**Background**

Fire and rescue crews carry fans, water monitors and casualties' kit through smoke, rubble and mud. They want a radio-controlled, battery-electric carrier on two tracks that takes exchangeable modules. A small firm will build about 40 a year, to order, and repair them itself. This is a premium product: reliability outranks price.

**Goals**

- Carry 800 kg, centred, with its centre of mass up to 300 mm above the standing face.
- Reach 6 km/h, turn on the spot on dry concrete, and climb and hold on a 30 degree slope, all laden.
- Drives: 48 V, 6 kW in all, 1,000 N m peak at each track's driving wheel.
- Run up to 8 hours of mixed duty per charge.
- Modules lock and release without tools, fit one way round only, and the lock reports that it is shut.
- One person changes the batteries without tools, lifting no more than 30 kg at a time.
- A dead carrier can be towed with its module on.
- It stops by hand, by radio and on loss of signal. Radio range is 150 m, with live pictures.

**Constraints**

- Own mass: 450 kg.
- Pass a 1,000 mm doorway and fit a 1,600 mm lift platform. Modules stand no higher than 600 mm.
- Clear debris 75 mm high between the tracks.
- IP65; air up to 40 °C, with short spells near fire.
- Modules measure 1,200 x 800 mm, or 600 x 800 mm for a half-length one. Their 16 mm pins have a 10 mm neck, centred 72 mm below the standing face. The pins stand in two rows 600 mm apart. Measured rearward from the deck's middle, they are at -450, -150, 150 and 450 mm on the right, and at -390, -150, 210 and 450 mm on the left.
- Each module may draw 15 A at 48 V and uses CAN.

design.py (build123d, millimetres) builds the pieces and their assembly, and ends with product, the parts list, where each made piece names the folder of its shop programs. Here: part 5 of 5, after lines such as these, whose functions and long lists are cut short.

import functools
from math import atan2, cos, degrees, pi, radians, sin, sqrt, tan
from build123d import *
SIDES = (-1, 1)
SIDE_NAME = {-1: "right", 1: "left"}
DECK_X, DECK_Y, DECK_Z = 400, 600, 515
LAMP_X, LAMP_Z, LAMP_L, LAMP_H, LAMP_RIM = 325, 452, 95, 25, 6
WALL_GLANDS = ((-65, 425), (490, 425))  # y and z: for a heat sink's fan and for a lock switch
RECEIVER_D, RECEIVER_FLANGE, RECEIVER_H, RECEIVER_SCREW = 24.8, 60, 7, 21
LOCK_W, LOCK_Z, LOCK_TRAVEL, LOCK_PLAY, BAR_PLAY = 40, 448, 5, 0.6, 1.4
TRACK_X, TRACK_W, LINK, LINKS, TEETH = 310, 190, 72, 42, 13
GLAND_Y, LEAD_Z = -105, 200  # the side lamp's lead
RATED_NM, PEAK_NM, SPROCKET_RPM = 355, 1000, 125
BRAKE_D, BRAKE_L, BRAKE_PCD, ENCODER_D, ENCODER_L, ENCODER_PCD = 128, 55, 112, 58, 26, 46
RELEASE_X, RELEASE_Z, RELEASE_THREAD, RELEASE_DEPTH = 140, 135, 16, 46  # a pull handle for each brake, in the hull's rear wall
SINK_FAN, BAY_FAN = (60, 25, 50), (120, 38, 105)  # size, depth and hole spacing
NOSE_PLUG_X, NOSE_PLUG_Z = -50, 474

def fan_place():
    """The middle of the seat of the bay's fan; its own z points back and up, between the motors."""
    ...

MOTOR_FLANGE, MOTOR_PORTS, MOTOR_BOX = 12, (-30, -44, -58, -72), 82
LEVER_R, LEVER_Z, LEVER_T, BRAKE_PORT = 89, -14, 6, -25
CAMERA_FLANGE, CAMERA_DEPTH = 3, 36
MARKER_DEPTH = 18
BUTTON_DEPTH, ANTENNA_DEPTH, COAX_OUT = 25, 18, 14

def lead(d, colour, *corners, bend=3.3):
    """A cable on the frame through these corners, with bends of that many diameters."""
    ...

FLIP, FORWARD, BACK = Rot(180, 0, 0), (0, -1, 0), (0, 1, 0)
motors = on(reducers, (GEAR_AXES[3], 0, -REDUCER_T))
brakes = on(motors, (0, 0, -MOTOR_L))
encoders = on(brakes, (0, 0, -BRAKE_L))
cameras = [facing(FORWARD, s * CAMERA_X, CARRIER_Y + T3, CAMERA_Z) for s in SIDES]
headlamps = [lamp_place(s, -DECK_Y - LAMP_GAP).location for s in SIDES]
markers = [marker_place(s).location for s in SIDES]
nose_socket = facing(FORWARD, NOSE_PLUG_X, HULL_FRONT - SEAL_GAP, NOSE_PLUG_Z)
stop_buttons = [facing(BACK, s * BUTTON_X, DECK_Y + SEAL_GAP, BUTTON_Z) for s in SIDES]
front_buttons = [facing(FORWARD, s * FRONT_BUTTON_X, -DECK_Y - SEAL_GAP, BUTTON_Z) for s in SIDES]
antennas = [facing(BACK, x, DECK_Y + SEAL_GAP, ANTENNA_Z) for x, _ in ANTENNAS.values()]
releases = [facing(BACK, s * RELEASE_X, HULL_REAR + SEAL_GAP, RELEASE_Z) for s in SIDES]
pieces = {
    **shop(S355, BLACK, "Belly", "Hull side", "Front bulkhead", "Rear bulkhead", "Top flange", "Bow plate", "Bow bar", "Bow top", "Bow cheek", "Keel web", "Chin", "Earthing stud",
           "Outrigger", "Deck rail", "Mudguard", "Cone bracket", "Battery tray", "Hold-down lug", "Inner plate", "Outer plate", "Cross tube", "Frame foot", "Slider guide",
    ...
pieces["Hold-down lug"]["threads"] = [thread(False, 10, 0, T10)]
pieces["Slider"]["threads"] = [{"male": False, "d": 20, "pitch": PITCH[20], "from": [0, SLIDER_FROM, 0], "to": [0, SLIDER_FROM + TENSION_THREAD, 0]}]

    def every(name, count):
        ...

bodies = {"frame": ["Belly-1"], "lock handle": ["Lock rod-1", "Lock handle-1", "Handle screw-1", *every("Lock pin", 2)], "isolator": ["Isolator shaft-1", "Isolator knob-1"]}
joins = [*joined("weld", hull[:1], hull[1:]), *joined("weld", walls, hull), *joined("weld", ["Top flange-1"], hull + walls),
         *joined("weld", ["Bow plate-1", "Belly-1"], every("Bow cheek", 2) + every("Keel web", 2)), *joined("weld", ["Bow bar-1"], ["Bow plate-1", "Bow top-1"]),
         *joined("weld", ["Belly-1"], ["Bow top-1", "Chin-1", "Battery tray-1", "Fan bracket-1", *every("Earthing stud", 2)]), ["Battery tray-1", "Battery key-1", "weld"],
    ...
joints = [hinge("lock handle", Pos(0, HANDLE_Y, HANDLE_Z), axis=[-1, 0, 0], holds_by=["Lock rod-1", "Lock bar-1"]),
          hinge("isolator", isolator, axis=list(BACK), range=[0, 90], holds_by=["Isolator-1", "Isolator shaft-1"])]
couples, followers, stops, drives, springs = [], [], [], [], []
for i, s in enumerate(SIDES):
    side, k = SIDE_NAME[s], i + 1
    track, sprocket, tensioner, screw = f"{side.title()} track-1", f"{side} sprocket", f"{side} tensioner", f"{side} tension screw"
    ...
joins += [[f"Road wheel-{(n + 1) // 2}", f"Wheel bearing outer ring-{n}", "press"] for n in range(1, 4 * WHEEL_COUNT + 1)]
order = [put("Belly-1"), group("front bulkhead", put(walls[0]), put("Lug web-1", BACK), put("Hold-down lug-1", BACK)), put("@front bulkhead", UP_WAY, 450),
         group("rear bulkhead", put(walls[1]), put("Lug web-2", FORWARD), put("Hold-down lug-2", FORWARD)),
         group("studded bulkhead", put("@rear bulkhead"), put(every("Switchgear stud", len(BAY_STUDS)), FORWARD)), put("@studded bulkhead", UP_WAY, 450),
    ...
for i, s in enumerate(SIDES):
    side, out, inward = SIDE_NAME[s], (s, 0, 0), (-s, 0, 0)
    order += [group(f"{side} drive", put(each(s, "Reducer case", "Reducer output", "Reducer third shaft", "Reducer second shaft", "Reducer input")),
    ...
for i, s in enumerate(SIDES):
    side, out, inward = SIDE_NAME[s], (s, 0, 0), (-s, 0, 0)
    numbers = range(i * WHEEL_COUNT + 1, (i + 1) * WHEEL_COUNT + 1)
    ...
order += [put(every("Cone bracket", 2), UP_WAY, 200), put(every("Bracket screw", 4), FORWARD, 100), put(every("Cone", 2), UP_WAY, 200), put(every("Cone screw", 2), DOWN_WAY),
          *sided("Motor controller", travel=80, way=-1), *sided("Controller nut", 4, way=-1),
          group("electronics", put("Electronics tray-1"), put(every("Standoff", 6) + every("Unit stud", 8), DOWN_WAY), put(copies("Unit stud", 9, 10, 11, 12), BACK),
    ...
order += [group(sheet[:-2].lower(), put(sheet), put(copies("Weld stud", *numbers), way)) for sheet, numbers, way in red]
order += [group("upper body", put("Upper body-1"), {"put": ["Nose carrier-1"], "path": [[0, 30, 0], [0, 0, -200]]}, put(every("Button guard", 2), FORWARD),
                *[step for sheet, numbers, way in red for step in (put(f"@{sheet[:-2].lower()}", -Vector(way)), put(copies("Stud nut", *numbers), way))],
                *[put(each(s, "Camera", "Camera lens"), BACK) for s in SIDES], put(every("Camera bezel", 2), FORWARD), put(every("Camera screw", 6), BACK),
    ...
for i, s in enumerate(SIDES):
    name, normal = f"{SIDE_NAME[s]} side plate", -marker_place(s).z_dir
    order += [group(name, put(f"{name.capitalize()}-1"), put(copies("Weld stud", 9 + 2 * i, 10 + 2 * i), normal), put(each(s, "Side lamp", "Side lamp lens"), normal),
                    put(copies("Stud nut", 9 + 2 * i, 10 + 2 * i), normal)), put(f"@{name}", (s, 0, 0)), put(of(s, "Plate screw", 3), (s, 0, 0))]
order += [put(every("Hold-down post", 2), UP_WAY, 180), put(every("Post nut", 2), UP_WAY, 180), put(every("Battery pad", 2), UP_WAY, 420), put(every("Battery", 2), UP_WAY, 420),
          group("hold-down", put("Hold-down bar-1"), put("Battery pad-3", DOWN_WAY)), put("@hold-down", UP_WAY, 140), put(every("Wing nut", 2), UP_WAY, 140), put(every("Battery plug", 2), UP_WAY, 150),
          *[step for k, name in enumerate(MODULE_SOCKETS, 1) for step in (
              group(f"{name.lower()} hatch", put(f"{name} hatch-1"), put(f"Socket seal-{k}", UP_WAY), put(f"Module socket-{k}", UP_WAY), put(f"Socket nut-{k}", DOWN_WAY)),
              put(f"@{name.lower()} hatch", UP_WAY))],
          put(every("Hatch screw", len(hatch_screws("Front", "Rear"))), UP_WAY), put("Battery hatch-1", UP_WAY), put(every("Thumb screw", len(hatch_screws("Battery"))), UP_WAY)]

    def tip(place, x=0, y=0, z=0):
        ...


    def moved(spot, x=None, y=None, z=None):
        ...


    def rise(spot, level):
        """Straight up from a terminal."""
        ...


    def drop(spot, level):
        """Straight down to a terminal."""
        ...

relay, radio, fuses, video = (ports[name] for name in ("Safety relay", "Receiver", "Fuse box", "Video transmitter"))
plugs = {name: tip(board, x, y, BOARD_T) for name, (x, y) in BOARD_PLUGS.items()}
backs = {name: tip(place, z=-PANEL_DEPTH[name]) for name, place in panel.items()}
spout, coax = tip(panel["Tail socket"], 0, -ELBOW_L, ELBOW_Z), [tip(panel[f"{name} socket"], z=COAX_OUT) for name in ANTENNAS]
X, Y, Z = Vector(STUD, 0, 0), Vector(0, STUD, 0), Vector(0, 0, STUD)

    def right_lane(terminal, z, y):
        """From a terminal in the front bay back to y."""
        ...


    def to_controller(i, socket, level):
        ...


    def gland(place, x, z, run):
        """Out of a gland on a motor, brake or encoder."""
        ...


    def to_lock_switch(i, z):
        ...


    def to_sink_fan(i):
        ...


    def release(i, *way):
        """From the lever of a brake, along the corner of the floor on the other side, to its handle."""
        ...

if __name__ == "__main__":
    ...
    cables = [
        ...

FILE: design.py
        *[lead(4, "grey", tip(nose_socket, 4 * s, -10, 52), tip(nose_socket, 4 * s, -10, 83), tip(place, -10 * s, 0, 8 - BUTTON_DEPTH)) for s, place in zip(SIDES, front_buttons)],
        lead(4, "grey", *right_lane(plugs["lock"] - X / 2, 467, 440), (-168, 460, 467), *to_lock_switch(0, 467)),
        lead(4, "grey", *right_lane(plugs["lock"] + X / 2, 479, WALL_GLANDS[1][0]), *to_lock_switch(1, 479)),
        lead(4, "grey", backs["Tail socket"] - X, moved(backs["Tail socket"] - X, y=484), (-60, 484, 200), *drop(tip(releases[0], 0, -7, 6 - RELEASE_DEPTH), 180)),
        lead(4, "grey", *[tip(place, -7 * s, 0, 6 - RELEASE_DEPTH) for s, place in zip(SIDES, releases)]),
        *[lead(4, "grey", *rise(spout + X * s / 2, 418), (spout.X + 50 * s, end.Y, 432), *drop(end, 432)) for s, end in zip(SIDES, (tip(place, 0, 10, 8 - BUTTON_DEPTH) for place in stop_buttons))],
        *[lead(4, "black", start, moved(start, y=568), moved(end, y=568, z=435), moved(end, y=568), end) for start, end in zip(coax, (tip(place, z=-ANTENNA_DEPTH) for place in antennas))],
        *[lead(4, "violet", *rise(plugs[f"{SIDE_NAME[s]} drive"], 398), *to_controller(i, 0, 408)) for i, s in enumerate(SIDES)],
        lead(4, "grey", *gland(motors[0], MOTOR_BOX, MOTOR_PORTS[3], 16), (-26, -132, 325), *rise(Vector(-127, -125, 325), 424), *to_controller(0, 2, 424)),
        lead(4, "grey", *gland(encoders[0], 31, -15, 30), (125, -170, 330), *rise(Vector(-127, -150, 330), 416), *to_controller(0, 1, 416)),
        lead(4, "grey", *gland(motors[1], MOTOR_BOX, MOTOR_PORTS[3], 18), (26, -310, 471), *to_controller(1, 2, 425)),
        lead(4, "grey", *gland(encoders[1], 31, -15, 30), (-125, -300, 433), (70, -290, 420), *to_controller(1, 1, 420)),
        lead(4, "blue", *gland(brakes[0] * Rot(0, 0, BRAKE_PORT), BRAKE_D / 2 + 8, -36, 26), (95, -185, 335), *rise(Vector(37, -304, 335), 385), *drop(plugs["right brake"], 385)),
        lead(4, "blue", *gland(brakes[1] * Rot(0, 0, BRAKE_PORT), BRAKE_D / 2 + 8, -36, 24), *drop(plugs["left brake"], 445)),
        release(0),
        release(1, -85),
        *[lead(3, "white", *rise(plugs[f"{SIDE_NAME[s]} fan"], 432), *to_sink_fan(i)) for i, s in enumerate(SIDES)],
        lead(3, "white", *rise(plugs["bay fan"], 376), *drop(Vector(-40, -300, 330), 376), (-40, -320, 290), tip(fan_place(), -78, 0, 60), tip(fan_place(), -78, 0, 20), tip(fan_place(), -BAY_FAN[0] / 2, 0, 20)),
        *[lead(4, "white", *rise(plugs[f"{SIDE_NAME[s]} marker"], 390), (s * 92, -255, 390), (s * 96, -170, 390 + 5 * s), *drop(Vector(s * 135, GLAND_Y, LEAD_Z), 390), (s * TRACK_X, GLAND_Y, LEAD_Z),
               tip(place, 22 * s, 0, -MARKER_DEPTH - 24), tip(place, 22 * s, 0, -MARKER_DEPTH)) for s, place in zip(SIDES, markers)],
        lead(4, "white", *rise(plugs["headlamps"], NOSE_PLUG_Z), tip(nose_socket, 4, 0, -60), tip(nose_socket, 4, 0, -24)),
        lead(5, "grey", *rise(video[2] + X / 2, NOSE_PLUG_Z + 12), (-54, -300, NOSE_PLUG_Z + 12), tip(nose_socket, -4, 0, -60), tip(nose_socket, -4, 0, -24)),
        *[lead(4, "grey", tip(nose_socket, 5 * s, -4, 52), tip(nose_socket, 5 * s, -4, 73), tip(place, -50 * s, 0, -CAMERA_DEPTH - 20), tip(place, z=-CAMERA_DEPTH - 20), tip(place, z=-CAMERA_DEPTH))
          for s, place in zip(SIDES, cameras)],
        *[lead(4, "white", tip(nose_socket, 5 * s, 4, 52), tip(nose_socket, 5 * s, 4, 78), tip(place, -25 * s, 36, -19), tip(place, -25 * s, (LAMP_H + 1) / 2, -19)) for s, place in zip(SIDES, headlamps)],
    ]

    TURN = TEETH * LINK  # run of the tracks for one turn of the sprockets

    def drive(turns, right=None, left=None):
        return {"roll": turns * TURN, "right sprocket": 360 * (right or turns), "left sprocket": 360 * (left or turns)}

    product = {
        "name": "Tracked carrier for fire and rescue modules",
        "yearly": 40,
        "pieces": pieces,
        "bodies": bodies,
        "joins": joins,
        "joints": joints,
        "couples": couples,
        "followers": followers,
        "stops": stops,
        "drives": drives,
        "springs": springs,
        "rolls": {"along": list(FORWARD), "wheels": []},
        "tools": [{"on": "Upper body-1", "at": [0, 0, DECK_Z + RECEIVER_H], "payload_kg": 800}],  # the middle of the deck; the modules stand on the receivers, not on its sheet
        "carries": [{"on": every("Pin receiver", 8), "newtons": 7850}],
        "order": order,
        "cables": cables,
        "show": [{"light": True, "move": {"lock handle": 90}, "seconds": 0.5}, {"move": {"lock handle": 0}, "seconds": 0.5}, {"move": drive(1), "seconds": 2},
                 {"move": drive(1, 1.5, 0.5), "seconds": 1.5}, {"move": drive(0, 0.5, -0.5), "seconds": 1.5}],
        "spec": {"grams": 450000, "volts": 48, "watts": 6000, "ip": 65, "run_hours": 8,
                 "work": [{"drive": "lock handle", "by": "hand", "out": f"{side} lock bar", "travel": LOCK_TRAVEL, "newtons": 10} for side in SIDE_NAME.values()],
                 "loads": [{"joint": f"{side} sprocket", "newton_metres": PEAK_NM} for side in SIDE_NAME.values()]},
    }
